We teach and hire out first-person-view (FPV) flying in disused buildings. Our own staff fly, crash and repair the fleet. We need a five-inch FPV freestyle quadcopter, complete with its electronics.

1. Volume: 300 a year, at a middle price. Repair time matters as much as purchase price.
2. Propellers: our stock, three-blade 5.1 x 4, 130 mm swept, M5 shaft.
3. Batteries: our packs, 22.2 V, 1.25 Ah, 44 x 70 x 31 mm, 205 g, XT60 plug. They must change without tools.
4. Spare flight boards fit a 30.5 mm square of M3 screws. Our cameras are 20 mm wide, with two M2 threads 16 mm apart in each side. Our transmitters are 33.5 x 33.5 x 13 mm, with M2 threads on a 25.5 mm square.
5. Fits a case of 340 x 300 x 110 mm with propellers on.
6. At most 700 g with battery.
7. Flies 4.8 minutes at a mean draw of 250 W.
8. Thrust at least six times its weight, including the load in item 9, in bursts of up to 5 seconds.
9. Carries a 160 g action camera at the nose when wanted.
10. Flight camera set by hand between 20 and 25 degrees up.
11. A sideways push of 50 N at any motor does no harm.
12. A normal freestyle crash on concrete breaks no more than one cheap piece.
13. A broken motor support is changed in the field without soldering or removing the boards.
14. A flat wall must not touch the lens first.
15. After landing on its back, the craft can be righted by remote control.
16. If the plugged-in battery lead shakes loose in flight, it cannot reach a propeller.
17. Works outdoors in dry weather up to 35 °C, in concrete dust.

# The design

**What the brief fixes**

I budget 580 g for flight. With the action camera, the parts as drawn come to about 807 g, or 7.9 N. Six times that is 47.5 N, so each motor must give 12 N. I plan on 14 N.

The arms see that thrust upwards and the 50 N push sideways. The battery sees the hardest climb without the action camera: 56 N / 0.647 kg = 87 m/s², or 18 N on 205 g.

**1. A wide stance keeps the propellers off the nose**

The motors stand on a 225 mm diagonal, with arms 37° from the cross axis. That puts them 179.7 mm apart across the craft and 135.4 mm fore and aft. The 130 mm discs clear each other by 5.4 mm.

A square layout on the same diagonal loses. Its discs would come within 14.5 mm of the centre line and cut into the camera housing, which is 15.5 mm to each side.

The battery lies on top. Underneath, it would need legs over 31 mm tall and would take every landing.

**2. Four loose arms instead of a one-piece floor**

A one-piece floor is lighter in screws, but one broken corner scraps it and means stripping the electronics. I clamp four separate arms between two 2.5 mm plates. One arm shape serves all corners, two of them turned over, so there is one spare to stock.

- Each arm has an arm screw and a stack screw, 11.9 mm apart.
- The roots butt together round an X-shaped key of 7075 aluminium. It is 5.9 mm thick against the arms' 6 mm, so the plates grip the arms and not the key.
- With both screws out and the centre bolt eased, an arm slides a few millimetres diagonally off the key, then out sideways.

**3. Arm section and material**

- Thrust: 14 N x 79 mm at the arm-screw hole, on 11.3 x 6 mm of material, gives 16 MPa.
- Sideways push: 50 N x 70.5 mm on a section 12.8 mm deep gives 22 MPa.
- Stiffness: 3EI/L³ with 50 GPa, 198 mm⁴ and 73.5 mm gives about 75 N/mm. An arm 5 mm thick would keep only 58% of that.

The arms and plates are of carbon laminate, which bears some 500 MPa in bending. Phenolic laminate costs less, does not conduct beside the boards and does not screen the antennas. But it bears little over 100 MPa, has a seventh of the stiffness and will not bear hard crashes. Aluminium arms would weigh about 1.7 times as much.

The price is money, 14 g, and a frame that conducts. The motor controller stands 4.3 mm above the rear plate on its dampers, the control antennas lie outside the plates and the video antenna behind them; insulation and radio range are to be tested. With about 44 g at its end an arm rings near 200 Hz, which the rotors pass at 12,000 rpm, a little above hover. So the flight controller gets a notch filter there and gentle tuning.

**4. A nose that takes the knock before the lens**

One PA12 cage holds the camera, receiver, capacitor and control antennas. Its width follows from the camera: 20 mm, plus 2 mm each side for soft inserts, plus two 3.5 mm cheeks, makes 31 mm. Brow and chin stand ahead of the lens. At 15°, the worst setting, a flat wall meets them about 2 mm before the lens.

The camera pivots on its lower screws. The upper screws clamp in arc slots from 15 to 30°.

A fin in a socket on the roof tips the craft to one side when it lies on its back. A cross screw draws the fin's tenon into a V, which takes up the print's play. An action-camera mount with the same tenon is to take the fin's place.

**5. Rotors**

- The motors are bought 2306.5 outrunners, 1750 rpm/V. That gives 5.46 mN m/A, so 0.22 N m at 40 A and 0.08 N m at a lasting 15 A.
- At 14 N the ideal air power is 292 W. At half efficiency and 30,000 rpm the propeller asks 0.19 N m.
- Hover with the action camera asks about 0.03 N m.
- Each shaft runs in two shielded 4 x 9 x 4 ball bearings. A screw and washer below keep it from lifting out.
- The 12 mm motor screws pass through skid and arm and end flush with the top of the 3 mm motor foot, below the windings.

**6. Fitting the stack under the battery**

Motor controller and flight controller sit on silicone dampers on the 30.5 mm square. The 30 mm stack screws end 1 mm under the top plate, which sets the standoffs at 20 mm; 18 mm would foul them.

The centre bolt is 14 mm long and ends 1.3 mm below the controller board. A 16 mm bolt would hit it, so the cage screws are 14 mm too, and no 16 mm screw is there to be mixed up; past 11 mm of plates and cage, 3 mm still grips. In a motor, a 14 mm screw would end 2 mm above the foot and press on the windings, so the repair sheet states where each length goes: 12 mm in the motors, 14 mm in arms, centre and cage.

At 160 A I estimate 50 W lost in the controller. Over 5 s, into about 10 J/K, that is a rise of 25 K.

**7. Leads**

- Three motor leads run along each arm under fleece tape and up to the controller's edge.
- The battery leads are tied to a standoff, so a pull does not reach the solder. Their slack lies under the rear strap.
- From that strap over the plug to the pack, 93 mm is free; reaching a propeller takes over 100 mm.
- The camera's coaxial lead bows over the stack, which gives slack for tilting.

**Making 300 a year**

- Arms and plates: routed from carbon laminate sheet, with the dust drawn off and no tooling. The top plate is also pocketed underneath.
- X lock: milled and anodised red.
- Cage, fin, bumper, skids and antenna holders: sintered PA12. A mould for the cage, with its side windows and cross holes, would not repay itself.
- Camera inserts: moulded TPU, because they must be soft. Their shape draws from a plain two-plate mould.
- Battery pad: laser-cut self-adhesive EPDM.
- Boards: FR4, with the controller laid out for 40 A a motor.
- Bought: motors, propellers, video set, receiver, antennas, capacitor, standoffs, press nuts, screws, straps and plugs.

**Assembly order**

1. Press nine nuts into the rear plate; add four standoffs and the transmitter.
2. Fill the cage and clamp the fin.
3. Slide the cage onto the rear plate's tongue and drop in the front standoffs.
4. Lay in arms and X lock from below, close with the front plate, and start all screws before tightening.
5. Add bumper, motors and skids.
6. Solder the battery leads to the controller and plug in the board-to-board lead before lowering it; the receiver blocks that socket afterwards. Solder the motor and capacitor leads and tie the battery leads, then fit the flight controller.
7. Tape the arms. Fit the video antenna, top plate, pad and propellers.
8. Strap on the battery.

**To change an arm:** cut the tape and take out the four motor screws, leaving the motor on its leads. Hold the stack nut from the side, then draw out the stack screw and arm screw and ease the centre bolt. The 12 mm screws go back into the motor, the 14 mm one into the arm.

**Check against the brief**

1. Volume: suits these processes. Price: not costed; parts and repair hours have to be costed before release.
2. Propellers: met, on M5 shafts, with 5.4 mm between 130 mm discs.
3. Battery: met. The 44 x 70 x 31 mm pack changes by hand, with two hook-and-loop straps and an XT60.
4. Boards, camera, transmitter: met, with M3 on a 30.5 mm square, M2 16 mm apart beside a 20 mm body, and M2 on a 25.5 mm square under a 33.5 x 33.5 x 13 mm unit.
5. Case: met, 310 x 265 x 95 mm in 340 x 300 x 110 mm.
6. Mass: not shown yet. The estimate of 647 g is only 53 g under the 700 g allowed, so a finished craft has to be weighed with its battery. The estimate is also 67 g over my own budget.
7. Flight time: 80% of 27.75 Wh at 250 W gives 5.3 minutes; to be tested.
8. Thrust: 56 N / 7.9 N = 7.1 by estimate, less what it costs to trim the camera's weight at the nose; to be tested. At the socket, 52 mm ahead of the motors' centre, 160 g shifts the balance about 10 mm. The rear motors may then give only 74% of the front ones' thrust, which leaves about 49 N, little over 6 times the weight. So the balance has to be worked out with the mount. The XT60 is rated at 60 A, so 160 A must stay a short burst. Full power on the bench needs a fan.
9. Action camera: missed. The thrust carries it, but its mount has to be worked out: a grip to the camera's own measures, which the brief does not give, and a hold in the socket that keeps 160 g in place in a crash.
10. Camera angle: met, 15 to 30° against 20 to 25°, set by hand once the screws are eased with a key.
11. Sideways push: met, 22 MPa against some 500 MPa.
12. Freestyle crash: to be tested. As 50 N sideways gives 22 MPa, a carbon arm bears 50 N x 500 / 22 = 1,100 N, about 180 times the craft's weight; a phenolic one would break at 230 N, or 36 times. The PA12 bumper and skids are harder than rubber and absorb little.
13. Field repair: met for soldering and boards; the time is to be tested.
14. Lens: met, by about 2 mm at the worst tilt.
15. Righting: to be tested with the fin, missed with the action camera. There is no fin while the action camera is fitted, so its mount must carry a ridge that tips the craft instead.
16. Loose lead: missed. 93 mm against over 100 mm is a thin margin, counts on 42 mm of lead on the pack, and lasts only as long as the rear strap is tight and holds the slack. As it is opened at every battery change, a second hold must keep the slack against the pack even with that strap loose; a hold on the frame would leave more lead free, and nearer the propellers. It has to be worked out how a hold that opens by hand gets round pack and leads in the 12 mm between plug cap and rear strap, with the pad in its way below.
17. Dust and heat: to be tested. The bearing shields are the motors' only seals; if dust passes them, the motors need bearings with rubber seals.

**What comes next**

The model that follows lacks the second hold for the slack and the action-camera mount. All three steps hold up its release, and so do the tests named above.

1. Cut the carbon frame, check its insulation and radio range, and crash it on concrete, also to judge the PA12 bumper and skids.
2. Measure the packs' own leads and work out the second hold, then tug the plug towards the propellers with the rear strap loose.
3. Work out the action-camera mount with its ridge and crash it, then try righting with it and with the fin.

design.py (build123d, millimetres) builds the pieces and their assembly, and ends with product, the parts list, where each made piece names the folder of its shop programs. Part 1 of 2:

FILE: design.py
"""Five-inch FPV freestyle quadcopter. The nose points to -y, the craft's left to +x, and its skids stand on z = 0."""

import math

from build123d import *


UP = (Align.CENTER, Align.CENTER, Align.MIN)
DOWN = (Align.CENTER, Align.CENTER, Align.MAX)

# Levels of the frame
PLATE_T = 2.5
ARM_T = 6
SKID_H = 5
STANDOFF_L = 20
PAD_T = 1.5
ARM_Z = SKID_H
FRONT_Z = ARM_Z - PLATE_T
DECK_Z = ARM_Z + ARM_T
BAY_Z = DECK_Z + PLATE_T
TOP_Z = BAY_Z + STANDOFF_L
PAD_Z = TOP_Z + PLATE_T
BATTERY_Z = PAD_Z + PAD_T

# Holes
M3_HOLE = 3.2
M2_HOLE = 2.2
PRESS_NUT_HOLE = 4.2
PRESS_NUT_H = 1.5  # standard broaching nut for laminate: body 5.6, knurled shank 1.5 long
SINK_D = 6.8  # ISO 10642 M3
STACK_PITCH = 30.5  # standard flight stack, M3
SMALL_STACK_PITCH = 20  # standard small stack and transmitter pattern
VTX_PITCH = 25.5  # standard video transmitter pattern, M2
ARM_SCREW = (25, 22)
FRONT_POST = (10.5, -32)
MID_POST = (11, 27)
REAR_POST = (11, 69)

# Arm: u runs from the craft's centre to the motor, w across it, toward nose or tail
ARM_REACH = 112.5
ARM_ANGLE = 37
ARM_GAP = 0.05  # half the gap between two roots
ARM_BREAK = 0.4
ARM_ROOT_END = 42  # edges stay square inboard of this, where the plates clamp them
ARM_SHANK = [(ARM_ROOT_END, -4.8, 8), (96, -4.3, 4.3)]  # u, and w of both edges
ARM_TIP = [(-6.5, 11.8, 4.5), (0.5, 7.8, 5), (12.4, 15.2, 2), (15.2, 10.6, 2), (10.6, 5.6, 2), (17.6, 2.6, 2.2)]  # from the motor axis: u, w, radius
WAIST = 22
WAIST_R = 20
MOTOR_PATTERN = 16  # standard 16 x 16 motor foot: four M3, 16 across the shaft
MOTOR_RELIEF = 7

# X lock
LOCK_T = 5.9
LOCK_LEG = 11
LOCK_LEG_W = 4.5
LOCK_HEAD_D = 8
LOCK_HUB_D = 9
LOCK_FILLET = 1.6
LOCK_LEAD = 0.3
LOCK_PLAY = 0.08  # an arm draws out along the diagonal once its two screws are out

# Plates
EAR_END = 39
DECK_HALF = 17.5
DECK_END = 74
TONGUE_HALF = 15
TONGUE_END = -37
TOP_POCKET = 1
TOP_BREAK = 0.4  # the straps run over this edge
TOP_HOLE_Y = 61
TOP_HOLE_D = 7
TONGUE_NOTCH = (11, -26)  # width, and y of its end: room for the capacitor and its leads
STANDOFF_FLATS = 5.5  # standard M3 hexagon standoff
HEX_POCKET = 5.8  # across flats: keeps an M3 nut or standoff from turning

# Nose pieces: y is measured from the camera's pivot
PIVOT_Y = -65
PIVOT_Z = 17.5
TILT = 20
TILT_RANGE = (15, 30)
CAGE_HALF = 15.5
CAGE_WALL = 3.5
CAGE_BACK = 36
CAGE_BEVEL = 2.6
CAGE_MOUTH = 22
ROOF = 24.5  # square to the camera's axis, from the pivot
ROOF_T = 2.7
BROW = 16.5
CHIN_TOP = 13
CHIN_NOSE = -20.5
CHIN_CORNER = -16.5
CHIN_SCREW = -12.5
SOCKET = (23, 18, 6.5)  # width, length and height of the box on the roof
SOCKET_Y = 3
POCKET = (14, 9)
NEST = (2.2, 4)  # depth and width of each flank of the V in the pocket's left end
TENON_L = 8.7
FIN_SCREW_H = 1.5  # over the roof
EYE = (8.6, 9.6)
CHIN_BEAD = (0.9, 2.2)  # how far it stands out, and its height
WINDOW = (11, 8, 2.5)
PRINT_PLAY = 0.3
BUMPER_H = 10.5
BUMPER_WALL = 1.5
BUMPER_BACK = -7
FIN_H = 51
FIN_FOOT = 4

# Camera: standard 20 wide body, two M2 in each side
CAMERA = (20, 15.5, 23.3)
CAMERA_SCREWS = 16
CAMERA_FACE = -4
LENS_D = 19.5
LENS_FRONT = -14
GLASS_D = 14
INSERT_T = 1.8
INSERT_RIB = 0.5  # the cheek squeezes it by 0.3
INSERT_BOSS = 3.2
INSERT_WEDGE = (0.2, 8)  # oversize at the root, and taper
INSERT_SEAT = 2.5

# Antennas
RX_AT = (22, 24)  # y, z on the cheek
RX_LEAN = 28
RX_OUT = 4.2
RX_LENGTH = 45
RX_SCREW = 5.5
RX_SEAT = 3
RX_BOSS = 6.5
VIDEO_AT = (75.5, 20)  # y, z of the stem's foot
VIDEO_LEAN = 22
VIDEO_STEM = (4, 9)
VIDEO_HEAD = (13, 18)
VIDEO_SLIT = 1.5
SLEEVE_FLATS = 8
SLEEVE_PINCH = 0.04  # at each end
CRUSH_RIB = (0.6, 5, 0.12)  # radius, length, and how far it stands into the standoff
VIDEO_SCREW = (3.25, 4.6, 5.5)  # seat of the clamp screw, from the stem's foot

# Motor 2306.5, from its foot
VOLTS = 22.2
PEAK_AMPS = 40
BELL_D = 28.5
BELL_FOOT = 5
PROP_SEAT = 18
SHAFT_TOP = 32
SHAFT_D = 4
STUD_D = 5
STATOR_D = 23
STATOR_Z = (6, 12.5)
TUBE_D = 10.5
TEETH = 12
TOOTH_W = 2.2
POLES = 14
AIR_GAP = 0.2
MAGNET_T = 0.9
MAGNET_ARC = 18
RING_T = 1.25
MAGNET_Z = (5.5, 13)
BEARING = (4, 9, 4)
BEARING_Z = (2.5, 9.5)
COLLAR_Z = 14.7
BASE_T = 3
LEAD_BOOT = 14
SPOKE_PAIRS = 5
SPOKE_BEVEL = 0.25

# Propeller 5.1 x 4: radius, chord, blade angle, sweep and thickness; fitted for flight
HUB_D = 13
HUB_H = 7
BLADE = [(4.5, 6.5, 36, 0, 2.2), (12, 9.5, 35, 0.6, 1.8), (20, 13, 31, 1.4, 1.4), (30, 15.2, 26, 1.8, 1.2), (42, 14, 20, 1.2, 1), (54, 10.5, 16, -0.6, 0.8), (61, 6.4, 14.5, -2.4, 0.7), (64.5, 2.2, 14, -4, 0.5)]

# Stack and bays
BOARD_T = 1.6
BOARD_HOLE = 4
DAMPER_FLANGES = (2.8, 1.9)  # under and over the board, as the lock nuts squeeze them: 10% short of their free height
DAMPER_H = BOARD_T + sum(DAMPER_FLANGES)
STACK_Z = BAY_Z + PRESS_NUT_H
ESC_Z = STACK_Z + DAMPER_FLANGES[0]
FC_Z = ESC_Z + DAMPER_H
ESC = (46, 41, 4)  # width, length, corner radius
ESC_TAB = (16, 24)  # width, and y of its end
FC = (38, 38, 3.5)
PHASE_PADS = (20.9, 2.1, 4)  # x, y of the first, pitch
BATTERY_PADS = (4, 20.5)
CAPACITOR_PADS = (8.6, -18.4)
ESC_SOCKET_X = 4.3  # on the flight controller's front edge
RX_SOCKET_X = -6.3
VTX_SOCKET_X = 5.5  # on its rear edge
VTX_LEAD_X = 4.2  # the transmitter's lead runs aft between the camera's coaxial lead and the left middle standoff
SOCKET_Z = BOARD_T + 1.5
VTX = (33.5, 33.5, 13)
VTX_Y = 48
RECEIVER = (12, 17, 3)
RECEIVER_AT = (31.5, 19.8)  # y from the pivot, z
RECEIVER_SOCKETS = (3.2, 5.5)  # U.FL, from its centre: behind the cage's roof, and open from above
SHELF = (24, 37.5)  # from the pivot
CAPACITOR = (10, 20)
CAPACITOR_AT = (15.5, 13.5)  # y of its nose from the pivot, z

# Battery, straps and plug
BATTERY = (44, 70, 31)  # six cells side by side, fitted for flight
BATTERY_Y = 18
PAD = (24, 84)
PAD_Y = 13.5
PAD_PITCH = 4
PAD_HOLE = 1.6
STRAP_W = 20
STRAP_T = 1.5
STRAP_Y = (3, 41)
STRAP_TAIL = 25
SEAM = 1.8  # from the strap's edge
STITCH = (1.8, 0.6, 3)  # length, width, pitch
BUCKLE_WIRE = 2
BUCKLE_Z = (45, 52.5)
PLUG = (8, 16)  # XT60
PLUG_L = 16
SOCKET_L = 8
CAP_L = 7
PLUG_PINS = 7.2
LEAD_D = 4
LEAD_CORE = 2.4
LEAD_Y = MID_POST[1] - (STANDOFF_FLATS + LEAD_D) / 2
LEAD_Z = (22.3, 26.7)  # minus and plus, where they pass the right middle standoff
TIE = (2.5, 1)
FLANK_X = -(BATTERY[0] + LEAD_D) / 2
BIGHT = [(47, 44, 64.5), (42.8, 48.2, 60.3)]  # minus and plus, under the rear strap: y of the turn, z of both legs
PLUG_AT = (-(BATTERY[0] + PLUG[0]) / 2 - STRAP_T, -4, 62)  # stowed for flight against the front strap
TAPE = (47, 92)
TAPE_T = 0.3
TAPE_LAPS = (3, 3, 0.15)  # count, width, thickness
PHASE_WIRE = 1.8

CORNERS = [(1, -1), (-1, -1), (-1, 1), (1, 1)]  # front left, front right, rear right, rear left
NOSE = Pos(0, PIVOT_Y, 0)
TILTED = Pos(0, 0, PIVOT_Z) * Rot(-TILT, 0, 0)
MID_TILT = Pos(0, 0, PIVOT_Z) * Rot(-sum(TILT_RANGE) / 2, 0, 0)


def turned(x, y, angle):
    c, s = math.cos(math.radians(angle)), math.sin(math.radians(angle))
    return x * c - y * s, x * s + y * c


def off_arm(u, w):
    """A place on the rear left arm, as x and y."""
    return turned(u, w, ARM_ANGLE)


def on_arm(x, y):
    return turned(x, y, -ARM_ANGLE)


def four(x, y, about=0):
    return [(a * x, about + b * y) for a, b in CORNERS]


def pair(x, y):
    return [(x, y), (-x, y)]


def rounded(corners):
    """A face through corners (x, y, radius)."""
    with BuildSketch() as face:
        with BuildLine():
            FilletPolyline(*[c[:2] for c in corners], radius=[c[2] for c in corners], close=True)
        make_face()
    return face.sketch


def both_sides(corners):
    return corners + [(-x, y, r) for x, y, r in reversed(corners) if x]


STACK_HOLES = four(STACK_PITCH / 2, STACK_PITCH / 2)
ARM_HOLES = four(*ARM_SCREW)
NUT_HOLES = [*ARM_HOLES, *STACK_HOLES, (0, 0)]
POSTS = [*pair(*FRONT_POST), *pair(*MID_POST), *pair(*REAR_POST)]
VTX_HOLES = four(VTX_PITCH / 2, VTX_PITCH / 2, VTX_Y)
MOTOR_HOLES = [turned(MOTOR_PATTERN / 2, 0, 45 + 90 * k) for k in range(4)]
WAIST_CORNER = (WAIST, WAIST_R * math.tan(math.radians(45 - ARM_ANGLE / 2)), WAIST_R - 0.5)
EAR = [WAIST_CORNER, (*off_arm(EAR_END, -4.9), 3.5), (*off_arm(EAR_END, 8.6), 4.5)]  # over the rear left arm
FRONT_EAR = [(x, -y, r) for x, y, r in reversed(EAR)]


def lock_outline():
    with BuildSketch() as cross:
        Circle(LOCK_HUB_D / 2)
        Rectangle(2 * LOCK_LEG, LOCK_LEG_W)
        Rectangle(LOCK_LEG_W, 2 * LOCK_LEG)
        with PolarLocations(LOCK_LEG, 4):
            Circle(LOCK_HEAD_D / 2)
        fillet([v for v in cross.vertices() if abs(min(abs(v.X), abs(v.Y)) - LOCK_LEG_W / 2) < 0.01], LOCK_FILLET)
    return cross.sketch


def arm_outline():
    (root, root_in, root_out), (neck, neck_in, neck_out) = ARM_SHANK
    tip = [(ARM_REACH + u, w, r) for u, w, r in ARM_TIP]
    with BuildSketch() as outline:
        add(rounded([
            (*on_arm(ARM_GAP, ARM_GAP), 0), (*on_arm(WAIST, ARM_GAP), 0), (*on_arm(*WAIST_CORNER[:2]), WAIST_CORNER[2] - 0.5), (root + 8, root_in + 0.1, 60), (neck, neck_in, 8),
            *[(u, -w, r) for u, w, r in tip], *reversed(tip),
            (neck, neck_out, 8), (root, root_out, 60), (20, 11.5, 10), (*on_arm(ARM_GAP, 19), 0)]))
        add(offset(lock_outline(), LOCK_PLAY, mode=Mode.PRIVATE), rotation=-ARM_ANGLE, mode=Mode.SUBTRACT)
    return outline.sketch


ARM_BORES = [(on_arm(*ARM_SCREW), M3_HOLE), (on_arm(*STACK_HOLES[3]), M3_HOLE), ((ARM_REACH, 0), MOTOR_RELIEF), *[((ARM_REACH + u, w), M3_HOLE) for u, w in MOTOR_HOLES]]


def make_arm():
    """The same piece serves all four corners, two of them turned over."""
    with BuildPart() as arm:
        outline = arm_outline()
        extrude(outline, ARM_T / 2, both=True)
        with BuildPart(mode=Mode.PRIVATE) as shank:
            extrude(split(outline, Plane.YZ.offset(ARM_ROOT_END - 5), mode=Mode.PRIVATE), ARM_T / 2, both=True)
            chamfer(shank.edges().filter_by(Plane.XY), ARM_BREAK)
            split(bisect_by=Plane.YZ.offset(ARM_ROOT_END))
        split(bisect_by=Plane.YZ.offset(ARM_ROOT_END), keep=Keep.BOTTOM)
        add(shank.part)
        for place, d in ARM_BORES:
            with Locations(place):
                Hole(d / 2)
    return arm.part


def make_x_lock():
    """Its four heads key the arm roots to each other; a little thinner than they, so that the plates bear on the arms."""
    with BuildPart() as lock:
        extrude(lock_outline(), LOCK_T)
        chamfer(lock.edges().filter_by(Plane.XY), LOCK_LEAD)
        Hole(M3_HOLE / 2)
    return lock.part


def front_plate_outline():
    return rounded(both_sides([(0, PIVOT_Y + CHIN_NOSE, 30), (TONGUE_HALF, PIVOT_Y + CHIN_CORNER + 0.5, 6), (TONGUE_HALF, -26, 2.5), *FRONT_EAR, *EAR, (13, 21, 4)]))


def front_plate_windows():
    return [rounded(both_sides([(4, -66, 2), (8, -44, 2)]))]


FRONT_PLATE_HOLES = [*NUT_HOLES, *pair(*FRONT_POST), (0, PIVOT_Y + CHIN_SCREW)]


def make_front_plate():
    with BuildPart() as plate:
        with BuildSketch():
            add(front_plate_outline())
            add(front_plate_windows(), mode=Mode.SUBTRACT)
        extrude(amount=PLATE_T)
        with Locations(FRONT_PLATE_HOLES):
            Hole(M3_HOLE / 2)
    return plate.part


TAIL = [(DECK_HALF, DECK_END - 9, 8), (DECK_HALF - 3, DECK_END, 4), (7, DECK_END, 4), (0, DECK_END - 3, 8)]


def rear_plate_outline():
    notch = [(TONGUE_NOTCH[0] / 2, TONGUE_NOTCH[1], 2), (TONGUE_NOTCH[0] / 2, TONGUE_END, 1.5)]
    return rounded(both_sides([*notch, (TONGUE_HALF, TONGUE_END, 5), (TONGUE_HALF, -26, 2.5), *FRONT_EAR, *EAR, (DECK_HALF, 26.5, 2), *TAIL]))


def rear_plate_windows():
    """Air reaches the transmitter's underside through these."""
    return [rounded(both_sides([(6, VTX_Y + way * 14, 2), (3, VTX_Y + way * 3, 2)])) for way in (-1, 1)]


REAR_PLATE_HOLES = {PRESS_NUT_HOLE: NUT_HOLES, M3_HOLE: POSTS, M2_HOLE: [*VTX_HOLES, *four(SMALL_STACK_PITCH / 2, SMALL_STACK_PITCH / 2, VTX_Y)]}


def make_rear_plate():
    with BuildPart() as plate:
        with BuildSketch():
            add(rear_plate_outline())
            add(rear_plate_windows(), mode=Mode.SUBTRACT)
        extrude(amount=PLATE_T)
        for d, places in REAR_PLATE_HOLES.items():
            with Locations(places):
                Hole(d / 2)
    return plate.part


def top_plate_outline():
    return rounded(both_sides([(TONGUE_HALF, TONGUE_END, 5), (TONGUE_HALF, -22, 20), (DECK_HALF, -12, 20), *TAIL]))


def top_plate_pockets():
    """Lightening pockets in the underside."""
    return [rounded([(-11, y0, 3), (11, y0, 3), (11, y1, 3), (-11, y1, 3)]) for y0, y1 in ((-25, -4), (0, 20), (34, 54))]


def make_top_plate():
    with BuildPart() as plate:
        extrude(top_plate_outline(), PLATE_T)
        chamfer(plate.edges().filter_by(Plane.XY), TOP_BREAK)
        for pocket in top_plate_pockets():
            extrude(pocket, TOP_POCKET, dir=(0, 0, 1), mode=Mode.SUBTRACT)
        with Locations([(x, y, PLATE_T) for x, y in POSTS]):
            CounterSinkHole(M3_HOLE / 2, SINK_D / 2, counter_sink_angle=90)
        with Locations((0, TOP_HOLE_Y)):
            Hole(TOP_HOLE_D / 2)
    return plate.part


def chin_outline(more, back):
    half = CAGE_HALF + more
    with BuildSketch() as chin:
        with BuildLine():
            ThreePointArc((-half, CHIN_CORNER - more), (0, CHIN_NOSE - more), (half, CHIN_CORNER - more))
            Polyline((half, CHIN_CORNER - more), (half, back), (-half, back), (-half, CHIN_CORNER - more))
        make_face()
        fillet(chin.vertices().group_by(Axis.Y)[0], 5 + more)
    return chin.sketch


def tilted(y, z):
    """A place along and across the camera's axis, as y and z of the nose."""
    y, z = turned(y, z, -TILT)
    return y, z + PIVOT_Z


def window_outline(less):
    """The cheek's two windows, about the camera's side screws."""
    with BuildSketch() as windows:
        with Locations((0, 0), (0, CAMERA_SCREWS)):
            RectangleRounded(WINDOW[0] - 2 * less, WINDOW[1] - 2 * less, WINDOW[2] - less)
    return windows.sketch


def nest_outline():
    """The socket's pocket. The cross screw draws its nut against the tenon, and the tenon into this V."""
    x, y = POCKET[0] / 2, POCKET[1] / 2
    half = [(-x, -y, 1.2), (x - NEST[0], -y, 0), (x, NEST[1] - y, 0)]
    return rounded(half + [(a, -b, r) for a, b, r in reversed(half)])


TENON_BACK = PRINT_PLAY - POCKET[0] / 2
FIN_SCREW = TILTED * Pos(0, SOCKET_Y, ROOF + FIN_SCREW_H) * Rot(0, 90, 0)
RX_PLACES = [Pos(side * CAGE_HALF, *RX_AT) * Rot(-RX_LEAN, 0, 0) * Rot(0, 90 * side, 0) for side in (1, -1)]


def make_cage():
    post_y = FRONT_POST[1] - PIVOT_Y
    roof_end = (TONGUE_END - PIVOT_Y - PRINT_PLAY, TOP_Z - PRINT_PLAY)
    inner = CAGE_HALF - CAGE_WALL
    with BuildPart() as cage:
        # Cheeks and roof
        with BuildSketch(Plane.YZ):
            with BuildLine():
                ThreePointArc((CHIN_CORNER, ARM_Z), (-14.3, 29), tilted(-15.3, ROOF))
                Polyline(tilted(-15.3, ROOF), roof_end, (CAGE_BACK, roof_end[1]), (CAGE_BACK, ARM_Z), (CHIN_CORNER, ARM_Z))
            make_face()
        extrude(amount=CAGE_HALF, both=True)
        sides = cage.edges().filter_by(Plane.YZ)
        chamfer([e for e in sides if e.center().Z > CHIN_TOP and e.center().Y < roof_end[0]], CAGE_BEVEL)
        # Chin lip, brow and socket
        with BuildPart() as chin:
            extrude(Pos(0, 0, ARM_Z) * chin_outline(0, -8), CHIN_TOP - ARM_Z)
            fillet([e for e in chin.edges().group_by(Axis.Z)[-1] if e.center().Y < -8.1], 1.2)
        with BuildPart() as bead:
            extrude(Pos(0, 0, CHIN_TOP - CHIN_BEAD[1]) * chin_outline(CHIN_BEAD[0], -9), CHIN_BEAD[1])
            fillet([e for e in bead.edges().filter_by(Plane.XY) if e.center().Y < -9.1], 0.8)
        with BuildPart() as brow:
            with BuildSketch(Plane(TILTED).offset(ROOF - ROOF_T)):
                add(rounded(both_sides([(0, -BROW - 0.8, 60), (CAGE_HALF - 0.5, -BROW + 0.3, 2), (CAGE_HALF - 0.5, SOCKET_Y, 0)])))
            extrude(amount=ROOF_T + 0.2)
            fillet(brow.edges().filter_by(Plane(TILTED)), 0.9)
        with BuildPart() as socket:
            with BuildSketch(Plane(TILTED).offset(ROOF - 1)):
                with Locations((0, SOCKET_Y)):
                    RectangleRounded(SOCKET[0], SOCKET[1], 2.5)
            extrude(amount=SOCKET[2] + 1)
            fillet(socket.faces().sort_by(Axis((0, 0, 0), Plane(TILTED).z_dir))[-1].edges(), 0.8)
        with BuildSketch(Plane(TILTED).offset(ROOF + SOCKET[2])):
            with Locations((0, SOCKET_Y)):
                RectangleRounded(*POCKET, 1.2)
        extrude(amount=-1, mode=Mode.SUBTRACT)
        with BuildSketch(Plane(TILTED).offset(ROOF + SOCKET[2])):
            with Locations((0, SOCKET_Y)):
                add(nest_outline())
        extrude(amount=-SOCKET[2] - ROOF_T - 1, mode=Mode.SUBTRACT)
        # Room for the camera, receiver and capacitor
        with BuildSketch(Plane.YZ):
            Polygon((-8, CHIN_TOP), (-5, ARM_Z + 2.5), (12, ARM_Z + 2.5), (14.5, DECK_Z), (CAGE_BACK, DECK_Z),
                    (CAGE_BACK, TOP_Z), (roof_end[0] - 1, TOP_Z + 1), tilted(18.5, ROOF - ROOF_T), tilted(-9, ROOF - ROOF_T), align=None)
        extrude(amount=inner, both=True, mode=Mode.SUBTRACT)
        with BuildPart(mode=Mode.SUBTRACT) as mouth:
            with BuildSketch(Plane.YZ):
                Polygon((-25, CHIN_TOP), (-4, CHIN_TOP), tilted(-6, ROOF - ROOF_T), tilted(-25, ROOF - ROOF_T), align=None)
            extrude(amount=CAGE_MOUTH / 2, both=True)
            fillet([e for e in mouth.edges().filter_by(Plane.YZ) if abs(e.tangent_at().Y) > 0.9], 2)
        with BuildSketch(Plane(MID_TILT * Plane.YZ.location)):
            add(window_outline(0))
        extrude(amount=CAGE_HALF, both=True, mode=Mode.SUBTRACT)
        # Eyes that hold the front standoffs against turning; between them the receiver's shelf, over the capacitor's trough
        posts = pair(FRONT_POST[0], post_y)
        with BuildSketch(Plane.XY.offset(BAY_Z)):
            with Locations(posts):
                SlotOverall(EYE[1], EYE[0], rotation=90)
        extrude(amount=STANDOFF_L - PRINT_PLAY)
        with Locations((0, sum(SHELF) / 2, BAY_Z)):
            Box(2 * FRONT_POST[0], SHELF[1] - SHELF[0], RECEIVER_AT[1] - BAY_Z, align=UP)
        with Locations(Pos(0, CAPACITOR_AT[0] - PRINT_PLAY, CAPACITOR_AT[1]) * Rot(-90, 0, 0)):
            Cylinder(CAPACITOR[0] / 2 + 0.15, 30, align=UP, mode=Mode.SUBTRACT)
        with BuildSketch(Plane.XY.offset(DECK_Z)):
            with Locations(posts):
                RegularPolygon(HEX_POCKET / 2, 6, major_radius=False, rotation=30)
        extrude(amount=30, mode=Mode.SUBTRACT)
        with Locations([(x, y, DECK_Z) for x, y in posts]):
            Cylinder(1.7, ARM_T, align=DOWN, mode=Mode.SUBTRACT)
        # Slot for the rear plate's tongue, with a flared mouth
        with BuildSketch(Plane.YZ):
            low, high = DECK_Z, BAY_Z + PRINT_PLAY
            Polygon((roof_end[0], low), (CAGE_BACK - 1, low), (CAGE_BACK + 3, low - 2), (CAGE_BACK + 3, high + 2), (CAGE_BACK - 1, high), (roof_end[0], high), align=None)
        extrude(amount=CAGE_HALF, both=True, mode=Mode.SUBTRACT)
        # Chin screw and fin screw, each with a trapped nut
        with Locations((0, CHIN_SCREW, CHIN_TOP)):
            Cylinder(1.7, CHIN_TOP, align=DOWN, mode=Mode.SUBTRACT)
        with BuildSketch(Plane.XY.offset(CHIN_TOP)):
            with Locations((0, CHIN_SCREW)):
                RegularPolygon(HEX_POCKET / 2, 6, major_radius=False)
        extrude(amount=-4, mode=Mode.SUBTRACT)
        with Locations(FIN_SCREW):
            Cylinder(M3_HOLE / 2, CAGE_HALF, align=UP, mode=Mode.SUBTRACT)
        with Locations(FIN_SCREW * Pos(0, 0, SOCKET[0] / 2)):
            Cylinder(3.1, CAGE_HALF, align=UP, mode=Mode.SUBTRACT)  # the head's notch in the roof's edge
        with BuildSketch(Plane(FIN_SCREW)):
            RegularPolygon(HEX_POCKET / 2, 6, major_radius=False, rotation=90)
        extrude(amount=-CAGE_HALF, mode=Mode.SUBTRACT)
        # Antenna stems and holder screws
        with Locations(RX_PLACES):
            with Locations((0, RX_SCREW)):
                Cylinder(2.4, RX_BOSS, align=DOWN)
                Cylinder(0.85, RX_BOSS, align=DOWN, mode=Mode.SUBTRACT)
            Cylinder(1.7, CAGE_WALL + 0.5, align=DOWN, mode=Mode.SUBTRACT)
    return cage.part


def tilt_slot(width):
    """The way of the camera's upper screw."""
    swing = TILT_RANGE[1] - TILT_RANGE[0]
    with BuildSketch() as slot:
        SlotArc(CenterArc((0, 0), CAMERA_SCREWS, 90 - swing / 2, swing, mode=Mode.PRIVATE), width)
    return slot.sketch


def make_camera_insert():
    """Wedges into both windows of either cheek. The camera pivots on the lower screw and is clamped in the arc slot."""
    oversize, taper = INSERT_WEDGE
    with BuildPart() as insert:
        with BuildSketch():
            with Locations((0, CAMERA_SCREWS / 2)):
                RectangleRounded(14, 26, 4)
        extrude(amount=INSERT_T, taper=3)
        with BuildSketch(Plane.XY.offset(INSERT_T)):
            add(window_outline(-oversize))
        extrude(amount=INSERT_BOSS, taper=taper)
        with BuildSketch(Plane.XY.offset(INSERT_T)):
            with Locations((0, CAMERA_SCREWS / 2)):
                with GridLocations(0, 4, 1, 2):
                    SlotOverall(11, 1.2)
        extrude(amount=INSERT_RIB, taper=taper)
        for start, width in ((0, M2_HOLE), (INSERT_SEAT, 4.3)):
            with BuildSketch(Plane.XY.offset(start)):
                Circle(width / 2)
                add(tilt_slot(width))
            extrude(amount=INSERT_T + INSERT_BOSS, mode=Mode.SUBTRACT)
    return insert.part


def make_bumper():
    with BuildPart() as bumper:
        extrude(chin_outline(BUMPER_WALL + PRINT_PLAY, BUMPER_BACK), BUMPER_H)
        fillet([e for e in bumper.edges().group_by(Axis.Z)[0] if e.center().Y < BUMPER_BACK - 0.1], 2.5)
        fillet([e for e in bumper.edges().group_by(Axis.Z)[-1] if e.center().Y < BUMPER_BACK - 0.1], 0.7)
        extrude(Pos(0, 0, FRONT_Z) * chin_outline(PRINT_PLAY, 0), BUMPER_H, mode=Mode.SUBTRACT)
        with Locations(Pos(0, CHIN_SCREW) * Rot(180, 0, 0)):
            CounterSinkHole(1.7, SINK_D / 2, counter_sink_angle=90)
    return bumper.part


def make_fin():
    """Tips the craft onto one side when it lands on its back, so that it can flip itself over."""
    with BuildPart() as fin:
        with BuildSketch(Plane.XY.offset(FIN_FOOT)):
            with Locations((0, -2.8)):
                RectangleRounded(21.5, 11, 2.2)
        with BuildSketch(Plane.XY.offset(FIN_H)):
            with Locations((0, -2.8)):
                RectangleRounded(4.4, 4.6, 1.8)
        loft()
        fillet(fin.edges().group_by(Axis.Z)[-1], 1.4)
        with BuildSketch(Plane.XZ):
            add(rounded([(-4.2, FIN_FOOT, 0), (4.2, FIN_FOOT, 0), (0, 42, 0.4)]))
        extrude(amount=SOCKET[1], both=True, mode=Mode.SUBTRACT)
        with BuildPart() as foot:
            with BuildSketch():
                with Locations((0, -0.5)):
                    RectangleRounded(SOCKET[0], SOCKET[1] + 1, 2.5)
            extrude(amount=FIN_FOOT)
            fillet(foot.edges().group_by(Axis.Z)[-1], 0.7)
        with BuildSketch():  # the tenon bears on both flanks of the socket's V, and is free elsewhere
            with Locations((TENON_BACK, 0)):
                RectangleRounded(POCKET[0] - 3 * PRINT_PLAY, POCKET[1] - 2 * PRINT_PLAY, 1.2, align=(Align.MIN, Align.CENTER))
            add(nest_outline(), mode=Mode.INTERSECT)
        extrude(amount=-TENON_L)
        chamfer(fin.edges().group_by(Axis.Z)[0], 0.4)
        with Locations(Pos(0, 0, FIN_SCREW_H - SOCKET[2]) * Rot(0, 90, 0)):
            Cylinder(M3_HOLE / 2, SOCKET[0], mode=Mode.SUBTRACT)
    return fin.part


def make_skid():
    """Under the motor, on its four screws."""
    with BuildPart() as skid:
        with BuildSketch() as plan:
            Circle(7.6)
            with Locations(MOTOR_HOLES):
                Circle(4.3)
            fillet([v for v in plan.vertices() if abs(Vector(v).length - 7.6) < 0.01 and min(abs(v.X), abs(v.Y)) > 0.1], 2)
        extrude(amount=SKID_H)
        chamfer(skid.edges().group_by(Axis.Z)[0], 0.4)
        Hole(MOTOR_RELIEF / 2)
        with Locations([Pos(u, w) * Rot(180, 0, 0) for u, w in MOTOR_HOLES]):
            CounterBoreHole(1.7, 3.05, 2)
    return skid.part


def make_control_antenna_holder():
    """Traps the T antenna against the cheek; the antenna lies along x."""
    with BuildPart() as holder:
        with BuildSketch():
            add(rounded(both_sides([(6.8, -4, 3.5), (6.8, 4, 4), (3.4, RX_SCREW + 3.5, 3)])))
        extrude(amount=RX_OUT + 2.8)
        fillet(holder.edges().group_by(Axis.Z)[-1], 2.4)
        Box(7.4, 4, RX_OUT + 1.2, align=UP, mode=Mode.SUBTRACT)
        Box(20, 1.8, RX_OUT + 0.9, align=UP, mode=Mode.SUBTRACT)
        with Locations((0, RX_SCREW, RX_OUT + 2.8)):
            CounterBoreHole(1.2, 2.25, RX_OUT + 2.8 - RX_SEAT)
    return holder.part


VIDEO_PLACE = Pos(0, VIDEO_AT[0] - REAR_POST[1], VIDEO_AT[1] - BAY_Z) * Rot(-VIDEO_LEAN, 0, 0)


def make_video_antenna_holder():
    """Ribbed sleeves, pressed on the rear standoffs and pinched between the plates, and a slit socket that leans back and clamps the stem."""
    seat, aft, high = VIDEO_SCREW
    rib_r, rib_l, bite = CRUSH_RIB
    posts = pair(REAR_POST[0], 0)
    with BuildPart() as holder:
        with BuildSketch(Plane.XY.offset(-SLEEVE_PINCH)) as sleeves:
            with Locations(posts):
                RegularPolygon(SLEEVE_FLATS / 2, 6, major_radius=False)
            fillet(sleeves.vertices(), 1.2)
        extrude(amount=STANDOFF_L + 2 * SLEEVE_PINCH)
        with BuildSketch(Plane.XY.offset(8)):
            add(rounded(both_sides([(REAR_POST[0], -2, 0), (REAR_POST[0] + 1, 3, 0), (3, 10, 2), (0, 10, 0)])))
        extrude(amount=4)
        with Locations(VIDEO_PLACE):
            Cylinder(4.2, VIDEO_STEM[1], align=UP)
        with BuildSketch(Plane(VIDEO_PLACE * Plane.YZ.location)):
            with Locations((aft - 1.5, high)):
                RectangleRounded(9, 6.4, 2)
        extrude(amount=seat + 3, both=True)
        with Locations(VIDEO_PLACE):
            Cylinder(VIDEO_STEM[0] / 2 + 0.05, 30, mode=Mode.SUBTRACT)
        with Locations(VIDEO_PLACE * Pos(0, aft, high) * Rot(0, 90, 0)):
            Cylinder(0.85, 20, mode=Mode.SUBTRACT)
            Cylinder(1.25, 10, align=UP, mode=Mode.SUBTRACT)
            with Locations((0, 0, seat)):
                Cylinder(2.3, 10, align=UP, mode=Mode.SUBTRACT)
        with Locations((0, 1)):
            Box(VIDEO_SLIT, 30, 50, align=(Align.CENTER, Align.MIN, Align.CENTER), mode=Mode.SUBTRACT)
        with BuildSketch():
            with Locations(posts):
                RegularPolygon(HEX_POCKET / 2, 6, major_radius=False)
        extrude(amount=STANDOFF_L + 1, both=True, mode=Mode.SUBTRACT)
        for z in (rib_l, STANDOFF_L - rib_l):  # three ribs near each end, tapered so that thumbs can press them on
            with BuildSketch(Plane.XY.offset(z)):
                with Locations(posts):
                    with PolarLocations(STANDOFF_FLATS / 2 - bite + rib_r, 3, 90):
                        Circle(rib_r)
            extrude(amount=rib_l / 2, both=True, taper=7)
    return holder.part


def pad_outline():
    with BuildSketch() as pad:
        RectangleRounded(*PAD, 4)
        with Locations(pair(MID_POST[0], MID_POST[1] - PAD_Y)):
            Circle(SINK_D / 2 + 0.4, mode=Mode.SUBTRACT)  # leaves the top plate's screws free
    return pad.sketch


PAD_HOLES = [(x, y) for row in range(-10, 11) for k in range(-4, 5) if (k + row) % 2 == 0 for x, y in [(k * PAD_PITCH / 2, row * PAD_PITCH * 0.9)] if math.dist((abs(x), y + PAD_Y), MID_POST) > 6]


def make_battery_pad():
    with BuildPart() as pad:
        with BuildSketch():
            add(pad_outline())
            with Locations(PAD_HOLES):
                Circle(PAD_HOLE / 2, mode=Mode.SUBTRACT)  # the grip's dimples are cut through
        extrude(amount=PAD_T)
    return pad.part


def esc_outline():
    x, y = ESC[0] / 2, ESC[1] / 2
    return rounded(both_sides([(x, -y, ESC[2]), (x, y, ESC[2]), (ESC_TAB[0] / 2, y, 1), (ESC_TAB[0] / 2, ESC_TAB[1], 1.5)]))


def fc_outline():
    return rounded([(x, y, FC[2]) for x, y in four(FC[0] / 2, FC[1] / 2)])


def make_motor_controller():
    with BuildPart() as board:
        extrude(esc_outline(), BOARD_T, dir=(0, 0, 1))
        with Locations(STACK_HOLES):
            Hole(BOARD_HOLE / 2)
    return board.part


def make_flight_controller():
    with BuildPart() as board:
        extrude(fc_outline(), BOARD_T, dir=(0, 0, 1))
        with Locations(STACK_HOLES):
            Hole(BOARD_HOLE / 2)
    return board.part


# Bought: the motor


def ring(bore, outside, z0, z1):
    with BuildPart() as part:
        with BuildSketch(Plane.XY.offset(z0)):
            Circle(outside / 2)
            Circle(bore / 2, mode=Mode.SUBTRACT)
        extrude(amount=z1 - z0)
    return part.part


def make_motor_base():
    with BuildPart() as base:
        with BuildSketch():
            Circle(11)
            with PolarLocations(12.5, 3, -90, 270):
                Circle(4.5, mode=Mode.SUBTRACT)
            Rectangle(LEAD_BOOT, 6.6, align=(Align.MAX, Align.CENTER))  # the three leads leave here
        extrude(amount=BASE_T)
        Cylinder(6.2, STATOR_Z[0], align=UP)
        Cylinder(TUBE_D / 2, BEARING_Z[1] + BEARING[2], align=UP)
        Hole(3.9)
        Cylinder(BEARING[1] / 2, BEARING_Z[0] + BEARING[2], align=UP, mode=Mode.SUBTRACT)
        with Locations((0, 0, BEARING_Z[1])):
            Cylinder(BEARING[1] / 2, BEARING[2], align=UP, mode=Mode.SUBTRACT)
        with Locations(MOTOR_HOLES):
            Hole(1.5)
    return base.part


def stator_outline():
    with BuildSketch() as sheet:
        Circle(STATOR_D / 2)
        Circle(STATOR_D / 2 - 0.8, mode=Mode.SUBTRACT)
        with PolarLocations(STATOR_D / 2, TEETH, 180 / TEETH):
            Rectangle(3, 1.2, mode=Mode.SUBTRACT)
        with PolarLocations(8.7, TEETH):
            Rectangle(4.6, TOOTH_W)
        Circle(6.8)
        Circle(TUBE_D / 2, mode=Mode.SUBTRACT)
    return sheet.sketch


def make_stator():
    with BuildPart() as stator:
        extrude(Pos(0, 0, STATOR_Z[0]) * stator_outline(), STATOR_Z[1] - STATOR_Z[0])
    return stator.part


def make_winding():
    middle, stack = sum(STATOR_Z) / 2, STATOR_Z[1] - STATOR_Z[0]
    with BuildPart() as coil:
        for r, width, end in ((6.9, 3.4, 1.3), (10.3, 5, 1.8)):
            with BuildSketch(Plane.YZ.offset(r)):
                with Locations((0, middle)):
                    RectangleRounded(width, stack + 2 * end, end)
        loft()
        with Locations((9, 0, middle)):
            Box(6, TOOTH_W, stack, mode=Mode.SUBTRACT)
    with BuildPart() as winding:
        with PolarLocations(0, TEETH):
            add(coil.part)
        add(ring(12.8, 14.8, 4.4, 5.4))  # the wires from coil to coil
    return winding.part


def make_bearing_outer():
    with BuildPart() as outer:
        add(ring(7.6, BEARING[1], 0, BEARING[2]))
        add(ring(5.7, 7.8, 0.2, BEARING[2] - 0.2))  # balls and shields
    return outer.part


def make_bearing_inner():
    return ring(BEARING[0], 5.6, 0, BEARING[2])


MAGNET_R = STATOR_D / 2 + AIR_GAP
RING_R = MAGNET_R + MAGNET_T


def make_bell():
    skirt, top = RING_R + RING_T, MAGNET_Z[1]
    with BuildPart() as bell:
        with BuildSketch(Plane.XZ):
            add(rounded([(skirt, BELL_FOOT, 0), (skirt + 0.1, BELL_FOOT, 0), (BELL_D / 2, BELL_FOOT + 2, 0), (BELL_D / 2, 18.3, 4.4), (5, 17.2, 0), (5, PROP_SEAT, 0), (STUD_D / 2, PROP_SEAT, 0),
                         (STUD_D / 2, COLLAR_Z, 0), (4, COLLAR_Z, 0), (5, 15.5, 0), (11.4, 15.5, 1), (12.8, top, 0), (skirt, top, 0)]))
        revolve(axis=Axis.Z)
        with BuildSketch(Plane.XY.offset(top + 0.5)):
            with PolarLocations(0, SPOKE_PAIRS, 90 / SPOKE_PAIRS):
                add(rounded([(5.9, -1.2, 1), (13, -1.6, 1), (13, 1.6, 1), (5.9, 1.2, 1)]))
            with PolarLocations(0, SPOKE_PAIRS, 270 / SPOKE_PAIRS):
                add(rounded([(4.1, 0, 1.7), (12, -5.4, 1.3), (13.3, 0, 8), (12, 5.4, 1.3)]))
        extrude(amount=6, mode=Mode.SUBTRACT)
        crown = [f for f in bell.faces() if f.geom_type in (GeomType.TORUS, GeomType.CONE) and f.bounding_box().max.Z > PROP_SEAT - 1]
        chamfer([e for f in crown for e in f.edges() if e.geom_type not in (GeomType.CIRCLE, GeomType.LINE)], SPOKE_BEVEL)
    return bell.part


def make_flux_ring():
    return ring(2 * RING_R, 2 * (RING_R + RING_T), MAGNET_Z[0], MAGNET_Z[1])


def make_magnet():
    with BuildPart() as magnet:
        with BuildSketch(Plane.XZ):
            with Locations((MAGNET_R, MAGNET_Z[0])):
                Rectangle(MAGNET_T, MAGNET_Z[1] - MAGNET_Z[0], align=Align.MIN)
        revolve(axis=Axis.Z, revolution_arc=MAGNET_ARC)
    return magnet.part


def make_motor_shaft():
    with BuildPart() as shaft:
        add(ring(2, SHAFT_D, BEARING_Z[0], COLLAR_Z))
        add(ring(2, 5.6, BEARING_Z[1] + BEARING[2], COLLAR_Z))
        add(ring(2, 7, COLLAR_Z - 0.7, COLLAR_Z))  # the propeller nut draws the bell against this collar
        add(ring(2, STUD_D, COLLAR_Z, SHAFT_TOP))
        chamfer(shaft.edges().group_by(Axis.Z)[-1].sort_by(SortBy.LENGTH)[-1], 0.4)
        Cylinder(1.25, 9, align=UP, mode=Mode.SUBTRACT)
    return shaft.part


def make_shaft_washer():
    return ring(2.6, 5.6, BEARING_Z[0] - 0.5, BEARING_Z[0])


def make_shaft_screw():
    with BuildPart() as screw:
        with Locations((0, 0, BEARING_Z[0] - 0.5)):
            Cylinder(1.25, 5, align=UP)
            Cylinder(2.6, 1.3, align=DOWN)
        with BuildSketch():
            RegularPolygon(0.75, 6, major_radius=False)
        extrude(amount=1.7, mode=Mode.SUBTRACT)
    return screw.part


# Bought: propellers, video, radio and supply


def make_propeller_ccw():
    with BuildPart() as blade:
        for r, chord, angle, sweep, thick in BLADE:
            with BuildSketch(Plane(Plane.YZ.offset(r).location * Pos(sweep, HUB_H / 2) * Rot(0, 0, angle))):
                with BuildLine():
                    ThreePointArc((-chord / 2, 0), (0, 0.03 * chord + thick / 2), (chord / 2, 0))
                    ThreePointArc((chord / 2, 0), (0, min(0.03 * chord - thick / 2, -0.05)), (-chord / 2, 0))
                make_face()
        loft()
    with BuildPart() as propeller:
        Cylinder(HUB_D / 2, HUB_H, align=UP)
        with PolarLocations(0, 3):
            add(blade.part)
        Hole(STUD_D / 2 + 0.025)
    return propeller.part


def make_propeller_cw():
    with BuildPart() as propeller:
        add(mirror(make_propeller_ccw(), Plane.XZ, mode=Mode.PRIVATE))
    return propeller.part


def make_propeller_nut():
    with BuildPart() as nut:
        with BuildSketch():
            RegularPolygon(4, 6, major_radius=False)
        extrude(amount=4.2)
        Cylinder(5, 1, align=UP)
        Cylinder(3.7, 6, align=UP)
        fillet(nut.edges().group_by(Axis.Z)[-1], 0.8)
        Hole(STUD_D / 2)
    return nut.part


CAMERA_AXIS = Pos(0, 0, CAMERA_SCREWS / 2) * Rot(90, 0, 0)
CAMERA_THREAD = 3.5


def make_camera():
    with BuildPart() as camera:
        with Locations((0, CAMERA_FACE, CAMERA_SCREWS / 2)):
            Box(*CAMERA, align=(Align.CENTER, Align.MIN, Align.CENTER))
        fillet(camera.edges().filter_by(Axis.X), 2)
        with Locations(CAMERA_AXIS):
            Cylinder(LENS_D / 2 - 1.5, -LENS_FRONT, align=UP)
            with Locations((0, 0, -LENS_FRONT)):
                Cylinder(LENS_D / 2, 5, align=DOWN)
        chamfer(camera.edges().group_by(Axis.Y)[0], 1)
        with Locations(CAMERA_AXIS * Pos(0, 0, -LENS_FRONT)):
            Cylinder(GLASS_D / 2, 2, align=DOWN, mode=Mode.SUBTRACT)
            Cylinder(GLASS_D / 2 + 0.7, 0.5, align=DOWN, mode=Mode.SUBTRACT)  # step inside the bezel
        with Locations([Pos(side * CAMERA[0] / 2, 0, z) * Rot(0, 90 * side, 0) for side in (1, -1) for z in (0, CAMERA_SCREWS)]):
            Cylinder(1, CAMERA_THREAD, align=DOWN, mode=Mode.SUBTRACT)
    return camera.part


def make_lens():
    with BuildPart() as lens:
        with BuildSketch(Plane.XZ):
            with BuildLine():
                Polyline((0, 0), (0, -2), (GLASS_D / 2, -2), (GLASS_D / 2, -1.2))
                TangentArc((0, 0), (GLASS_D / 2, -1.2), tangent=(1, 0))
            make_face()
        revolve(axis=Axis.Z)
    return lens.part


def make_video_transmitter():
    with BuildPart() as unit:
        with BuildSketch():
            RectangleRounded(VTX[0], VTX[1], 2.5)
        extrude(amount=VTX[2])
        with Locations((0, 0, VTX[2])):
            with GridLocations(3, 0, 9, 1):
                Box(1.4, VTX[1], 1.2, align=DOWN, mode=Mode.SUBTRACT)  # cooling fins
        with BuildSketch(Plane.YZ.offset(VTX[0] / 2)):
            with Locations((0, 6)):
                SlotOverall(8.6, 2.8)  # USB-C
        extrude(amount=-6, mode=Mode.SUBTRACT)
        with Locations(four(VTX_PITCH / 2, VTX_PITCH / 2)):
            Cylinder(1, 4.5, align=UP, mode=Mode.SUBTRACT)
    return unit.part


def make_video_antenna():
    with BuildPart() as antenna:
        with Locations((0, 0, VIDEO_STEM[1])):
            Cylinder(VIDEO_HEAD[0] / 2, VIDEO_HEAD[1], align=UP)
        fillet(antenna.edges().filter_by(GeomType.CIRCLE), 1.8)
        Cylinder(VIDEO_STEM[0] / 2, VIDEO_STEM[1], align=UP)
    return antenna.part


def make_control_antenna():
    with BuildPart() as antenna:
        with Locations(Pos(0, 0, RX_OUT) * Rot(0, 90, 0)):
            Cylinder(0.7, RX_LENGTH - 6)
        with BuildPart(mode=Mode.PRIVATE) as cap:
            Cylinder(1.5, 7, rotation=(0, 90, 0))
            fillet(cap.edges().filter_by(GeomType.CIRCLE), 1.2)
        with Locations([(x, 0, RX_OUT) for x, _ in pair(RX_LENGTH / 2 - 3.5, 0)]):
            add(cap.part)
        Box(7, 3.6, RX_OUT + 1.2, align=UP)
        Cylinder(1.5, CAGE_WALL - 1, align=DOWN)
    return antenna.part


def make_receiver():
    with BuildPart() as receiver:
        Box(*RECEIVER, align=UP)
        fillet(receiver.edges().filter_by(Axis.Y), 0.8)
        with Locations([(x, y, RECEIVER[2]) for x, y in pair(*RECEIVER_SOCKETS)]):
            Cylinder(1.2, 2, align=UP)  # U.FL sockets, with the antennas' plugs on them
        with Locations((0, RECEIVER_SOCKETS[1] + 1.5, RECEIVER[2])):
            Cylinder(0.8, 0.5, align=UP)  # bind button
    return receiver.part


def make_capacitor():
    with BuildPart() as can:
        Cylinder(CAPACITOR[0] / 2, CAPACITOR[1], align=UP)
        fillet(can.edges().filter_by(GeomType.CIRCLE), 0.6)
    return can.part


def make_damper():
    with BuildPart() as damper:
        add(ring(3, 6, 0, DAMPER_FLANGES[0]))
        add(ring(3, BOARD_HOLE, 0, DAMPER_H))
        add(ring(3, 6, DAMPER_H - DAMPER_FLANGES[1], DAMPER_H))
    return damper.part


def make_battery():
    with BuildPart() as pack:
        Box(*BATTERY, align=UP)
        fillet(pack.edges(), 3)
        with Locations((0, BATTERY[1] / 2, BATTERY[2] / 2)):
            Box(18, 10, 4.5, mode=Mode.SUBTRACT)  # seven-way balance socket
    return pack.part


BUCKLE_X = BATTERY[0] / 2 + STRAP_T + BUCKLE_WIRE / 2 + 0.1

def strap_round(leads):
    """From its sewn eye, under the top plate, round the battery and the leads on its right, through the buckle and drawn tight back over the top."""
    half = STRAP_T / 2
    side, top, under = BATTERY[0] / 2 + half, BATTERY_Z + BATTERY[2] + half, TOP_Z - half
    fold = BUCKLE_X - side
    out = BUCKLE_X + fold
    edge = DECK_HALF - TOP_BREAK + half * math.tan(math.radians(22.5))  # it lies on the plate's broken edge
    right = side + leads
    bend = fold - 0.1
    run = [(out, BUCKLE_Z[0] - 6, 0), (out, BUCKLE_Z[0] + fold, bend), (side, BUCKLE_Z[0] + fold, bend), (side, under + side - edge, 4), (edge, under, 0.8),
           (-edge, under, 0.8), (-right, under + right - edge, 4), (-right, top, max(3, leads) + half), (side, top, 3 + half), (side, BUCKLE_Z[1] - fold, bend), (out, BUCKLE_Z[1] - fold, bend),
           (out, BUCKLE_Z[1] + 1, 6), (side + 2, top + 2, 5.5), (-12, top + 2, 20), (-STRAP_TAIL, top + 7, 0)]
    seam = STRAP_W / 2 - SEAM
    length, width, pitch = STITCH
    with BuildPart() as strap:
        with BuildLine(Plane.XZ) as middle:
            FilletPolyline(*[corner[:2] for corner in run], radius=[corner[2] for corner in run[1:-1]])
        with BuildSketch(Plane.XY.offset(run[0][1])):
            with Locations((out, 0)):
                Rectangle(STRAP_T, STRAP_W)
                with GridLocations(STRAP_T, 2 * seam, 2, 2):
                    Rectangle(0.4, width, mode=Mode.SUBTRACT)  # the seams along both edges
        sweep()
        with BuildSketch(Plane.XZ):
            with Locations((BUCKLE_X, BUCKLE_Z[0] - 4)):
                Rectangle(2 * fold, 4)  # stitched
            with Locations((4, top + 1)):
                Rectangle(28, 2)  # hook on loop
        extrude(amount=STRAP_W / 2, both=True)
        with BuildSketch(Plane.XY.offset(top + 2)):  # the free end is rounded
            with Locations((-STRAP_TAIL, 0)):
                Rectangle(STRAP_W, STRAP_W + 2)
                RectangleRounded(2 * STRAP_W, STRAP_W + 0.2, 8, align=(Align.MIN, Align.CENTER), mode=Mode.SUBTRACT)
        extrude(amount=8, mode=Mode.SUBTRACT)
        # Stitches round the patch on the free end
        way = middle.wire()
        along = [Plane(way @ at, x_dir=way % at, z_dir=Vector(0, 1, 0).cross(way % at)) for k in range(1, 15) for at in [1 - k * pitch / way.length]]
        with Locations([plane.location * Pos(0, y) for plane in along[1:] for y in (seam, -seam)]):
            Box(length, width - 0.2, half + 0.15, align=UP)
        with Locations(along[0].location * Pos(0.8, 0), along[-1].location * Pos(-pitch / 2, 0)):
            with GridLocations(0, pitch, 1, 4):
                Box(width - 0.2, length, half + 0.15, align=UP)
    return strap.part


def make_strap():
    return strap_round(0)


def make_rear_strap():
    return strap_round(LEAD_D)


def make_buckle():
    with BuildPart() as buckle:
        with BuildLine(Plane.YZ) as wire:
            FilletPolyline(*four(STRAP_W / 2 + 1.8, (BUCKLE_Z[1] - BUCKLE_Z[0]) / 2), radius=1.7, close=True)
        with BuildSketch(Plane(wire.wire() @ 0, z_dir=wire.wire() % 0)):
            Circle(BUCKLE_WIRE / 2)
        sweep()
    return buckle.part


def plug_outline(less):
    """XT60: two corners are cut off at the minus pole, so that it mates one way only."""
    x, z = PLUG[0] / 2 - less, PLUG[1] / 2 - less
    return rounded(both_sides([(x, -z, 0.5), (x, z - 2.6, 1), (x - 2.4, z, 1)]))


PINS = [(0, PLUG_PINS / 2), (0, -PLUG_PINS / 2)]  # minus, plus


def make_battery_plug():
    with BuildPart() as plug:
        extrude(plug_outline(0), PLUG_L - 4, dir=(0, 0, -1))
        extrude(plug_outline(0.45), PLUG_L, dir=(0, 0, -1))  # finger grip
        extrude(Pos(0, 0, -PLUG_L) * plug_outline(0), 1.2, dir=(0, 0, 1))
        extrude(plug_outline(0.8), 8, dir=(0, 0, -1), mode=Mode.SUBTRACT)
        with Locations([(x, y, -1) for x, y in PINS]):
            Cylinder(1.75, 7, align=DOWN)
            Cylinder(0.9, 5, align=DOWN, mode=Mode.SUBTRACT)
    return plug.part


def make_battery_socket():
    with BuildPart() as socket:
        extrude(plug_outline(0), SOCKET_L - 4, dir=(0, 0, 1))
        extrude(plug_outline(0.45), SOCKET_L, dir=(0, 0, 1))  # finger grip
        extrude(Pos(0, 0, SOCKET_L) * plug_outline(0), 1.2, dir=(0, 0, -1))
        extrude(plug_outline(0.85), 7.5, dir=(0, 0, -1))
        with Locations(PINS):
            Cylinder(1.75, 8, align=DOWN, mode=Mode.SUBTRACT)
    return socket.part


def make_plug_cap():
    with BuildPart() as cap:
        extrude(plug_outline(0.45), CAP_L, dir=(0, 0, 1))
        chamfer(cap.edges().group_by(Axis.Z)[-1], 0.4)
        for k in range(3):
            extrude(Pos(0, 0, 2.2 * k) * plug_outline(0.1), 1.4, dir=(0, 0, 1))  # ribs
    return cap.part


CAP_Y = PLUG_AT[1] + PLUG_L + CAP_L
LEAD_BENDS = [  # minus and plus, from the pad up to the pack's flank: each corner, with its radius
    [((-16, LEAD_Y, LEAD_Z[0]), 6), ((FLANK_X - 1, LEAD_Y + 4.4, LEAD_Z[0]), 7), ((FLANK_X, LEAD_Y + 4.4, BIGHT[0][1]), 6)],
    [((-2.5, LEAD_Y, LEAD_Z[1]), 10), ((FLANK_X, LEAD_Y, LEAD_Z[1]), 8), ((FLANK_X, LEAD_Y, BIGHT[1][1]), 10)]]


def lead_run(pole, d, stripped=(0, 0)):
    """A 12 AWG lead from its pad on the motor controller, past the standoff that it is tied to, in a bight under the rear strap, to its pole of the plug.
    From that strap over the plug to the pack 93 are free, 38 of them rigid: too little to reach a propeller, which takes over 100, but only while that strap is tight."""
    turn, low, high = BIGHT[pole]
    pin_z, bight_r = PLUG_AT[2] + PINS[pole][1], (high - low) / 2 - 0.05
    corners, radii = zip(*LEAD_BENDS[pole], ((FLANK_X, turn, low), bight_r), ((FLANK_X, turn, high), bight_r), ((FLANK_X, CAP_Y + 10, high), 8), ((PLUG_AT[0], CAP_Y + 3, pin_z), 8))
    start = Vector(BATTERY_PADS[0] * (1 if pole else -1), LEAD_Y, LEAD_Z[0])
    leaving = (Vector(corners[0]) - start).normalized()
    start += stripped[0] * leaving
    with BuildPart() as run:
        with BuildLine():
            FilletPolyline(start, *corners, (PLUG_AT[0], CAP_Y + stripped[1], pin_z), radius=radii)
        with BuildSketch(Plane(start, z_dir=leaving)):
            Circle(d / 2)
        sweep()
    return run.part


def lead_core(pole):
    with BuildPart() as core:
        add(lead_run(pole, LEAD_CORE))
        with Locations((BATTERY_PADS[0] * (1 if pole else -1), BATTERY_PADS[1] + 0.7, ESC_Z + BOARD_T)):
            Box(4.6, 4.6, 3.5, align=UP)  # solder
    return core.part


def lead_jacket(pole):
    with BuildPart() as jacket:
        add(lead_run(pole, LEAD_D, (3.2, 0.2)))
        add(lead_run(pole, LEAD_CORE + 0.1), mode=Mode.SUBTRACT)
    return jacket.part


def make_minus_lead():
    return lead_core(0)


def make_minus_jacket():
    return lead_jacket(0)


def make_plus_lead():
    return lead_core(1)


def make_plus_jacket():
    return lead_jacket(1)


def make_cable_tie():
    """Crosswise round both battery leads and the standoff, so that a pull on the plug does not reach the solder."""
    width, thick = TIE
    inside = rounded(both_sides([(7.2, -LEAD_D / 2, 1.9), (7.2, 1.5, 1.9), (5.8, (LEAD_D + STANDOFF_FLATS) / 2, 1), (3.6, LEAD_D / 2 + STANDOFF_FLATS, 0.5)]))
    with BuildPart() as tie:
        with BuildSketch():
            add(offset(inside, thick, mode=Mode.PRIVATE))
            add(inside, mode=Mode.SUBTRACT)
        extrude(amount=width / 2, both=True)
        with Locations((7.4, 0)):
            Box(3, 4, 4, align=(Align.MIN, Align.CENTER, Align.CENTER))
    return tie.part


def shank_edges(u):
    (u0, *root), (u1, *neck) = ARM_SHANK
    return [a + (b - a) * (u - u0) / (u1 - u0) for a, b in zip(root, neck)]


def make_arm_tape():
    """Wound round the arm and its three leads; each turn laps the last."""
    count, width, lap_t = TAPE_LAPS
    laps = [((u, u + width), TAPE_T + lap_t, Mode.ADD) for k in range(1, count + 1) for u in [TAPE[0] + k * (TAPE[1] - TAPE[0] - width) / (count + 1)]]
    with BuildPart() as tape:
        for ends, more, mode in ((TAPE, TAPE_T, Mode.ADD), *laps, (TAPE, 0, Mode.SUBTRACT)):
            for u in ends:
                (w0, w1), z = shank_edges(u), ARM_T / 2 + more
                with BuildSketch(Plane.YZ.offset(u)):
                    Polygon((w0 - more, -z), (w1 + more, -z), (w1 + more, z), (2.9 + more / 2, z + PHASE_WIRE + 0.1), (-2.9 - more / 2, z + PHASE_WIRE + 0.1), (w0 - more, z), align=None)
            loft(mode=mode)
    return tape.part


def make_arm_tape_mirrored():
    with BuildPart() as tape:
        add(mirror(make_arm_tape(), Plane.XZ, mode=Mode.PRIVATE))
    return tape.part


# Bought: fasteners


def shank(d, length):
    with BuildPart() as part:
        Cylinder(d / 2, length, align=DOWN)
        chamfer(part.edges().group_by(Axis.Z)[0], 0.12 * d)
    return part.part


def key_socket(flats, top, deep):
    with BuildPart() as part:
        with BuildSketch(Plane.XY.offset(top)):
            RegularPolygon(flats / 2, 6, major_radius=False)
        extrude(amount=-deep)
    return part.part


def make_button_screw(length):
    with BuildPart() as screw:
        with BuildSketch(Plane.XZ):
            with BuildLine():
                Polyline((1.3, 1.65), (0, 1.65), (0, 0), (2.85, 0), (2.85, 0.25))
                RadiusArc((2.85, 0.25), (1.3, 1.65), -3)
            make_face()
        revolve(axis=Axis.Z)
        add(shank(3, length))
        add(key_socket(2, 1.65, 1.1), mode=Mode.SUBTRACT)
    return screw.part


def make_countersunk_screw(length):
    with BuildPart() as screw:
        Cone(1.5, 3.36, 1.86, align=DOWN)
        add(shank(3, length))
        add(key_socket(2, 0, 1.1), mode=Mode.SUBTRACT)
    return screw.part


def make_cap_screw(length):
    with BuildPart() as screw:
        Cylinder(1.9, 2, align=UP)
        chamfer(screw.edges().group_by(Axis.Z)[-1], 0.15)
        add(shank(2, length))
        add(key_socket(1.5, 2, 1.1), mode=Mode.SUBTRACT)
    return screw.part


def make_holder_screw():
    with BuildPart() as screw:
        Cylinder(2.1, 1.8, align=UP)
        fillet(screw.edges().group_by(Axis.Z)[-1], 0.8)
        add(shank(2.2, 9.5))
        with Locations((0, 0, 1.8)):
            Box(2.2, 0.5, 1, align=DOWN, mode=Mode.SUBTRACT)
            Box(0.5, 2.2, 1, align=DOWN, mode=Mode.SUBTRACT)
    return screw.part


def make_nut(crown=0):
    with BuildPart() as nut:
        add(key_socket(5.5, 2.4, 2.4))
        Cylinder(2.6, 2.4 + crown, align=UP)
        Hole(1.5)
    return nut.part


def make_standoff():
    with BuildPart() as post:
        Cylinder(0.59 * STANDOFF_FLATS, STANDOFF_L, align=UP)
        chamfer(post.edges().filter_by(GeomType.CIRCLE), 0.08 * STANDOFF_FLATS)
        add(key_socket(STANDOFF_FLATS, STANDOFF_L, STANDOFF_L), mode=Mode.INTERSECT)
        Hole(1.5)
    return post.part


def make_press_nut():
    with BuildPart() as nut:
        Cylinder(2.8, PRESS_NUT_H, align=UP)
        Cylinder(PRESS_NUT_HOLE / 2 + 0.04, PRESS_NUT_H, align=DOWN)  # its knurl is 4.7 across and cuts into the hole
        Hole(1.5)
    return nut.part


if __name__ == "__main__":
    FLIP = Rot(180, 0, 0)
    headings = [math.degrees(math.atan2(b * off_arm(1, 0)[1], a * off_arm(1, 0)[0])) for a, b in CORNERS]
    arms = [Rot(0, 0, heading) * Pos(0, 0, ARM_Z + ARM_T / 2) for heading in headings]
    motors = [Rot(0, 0, heading) * Pos(ARM_REACH, 0, DECK_Z) for heading in headings]
    camera = NOSE * TILTED
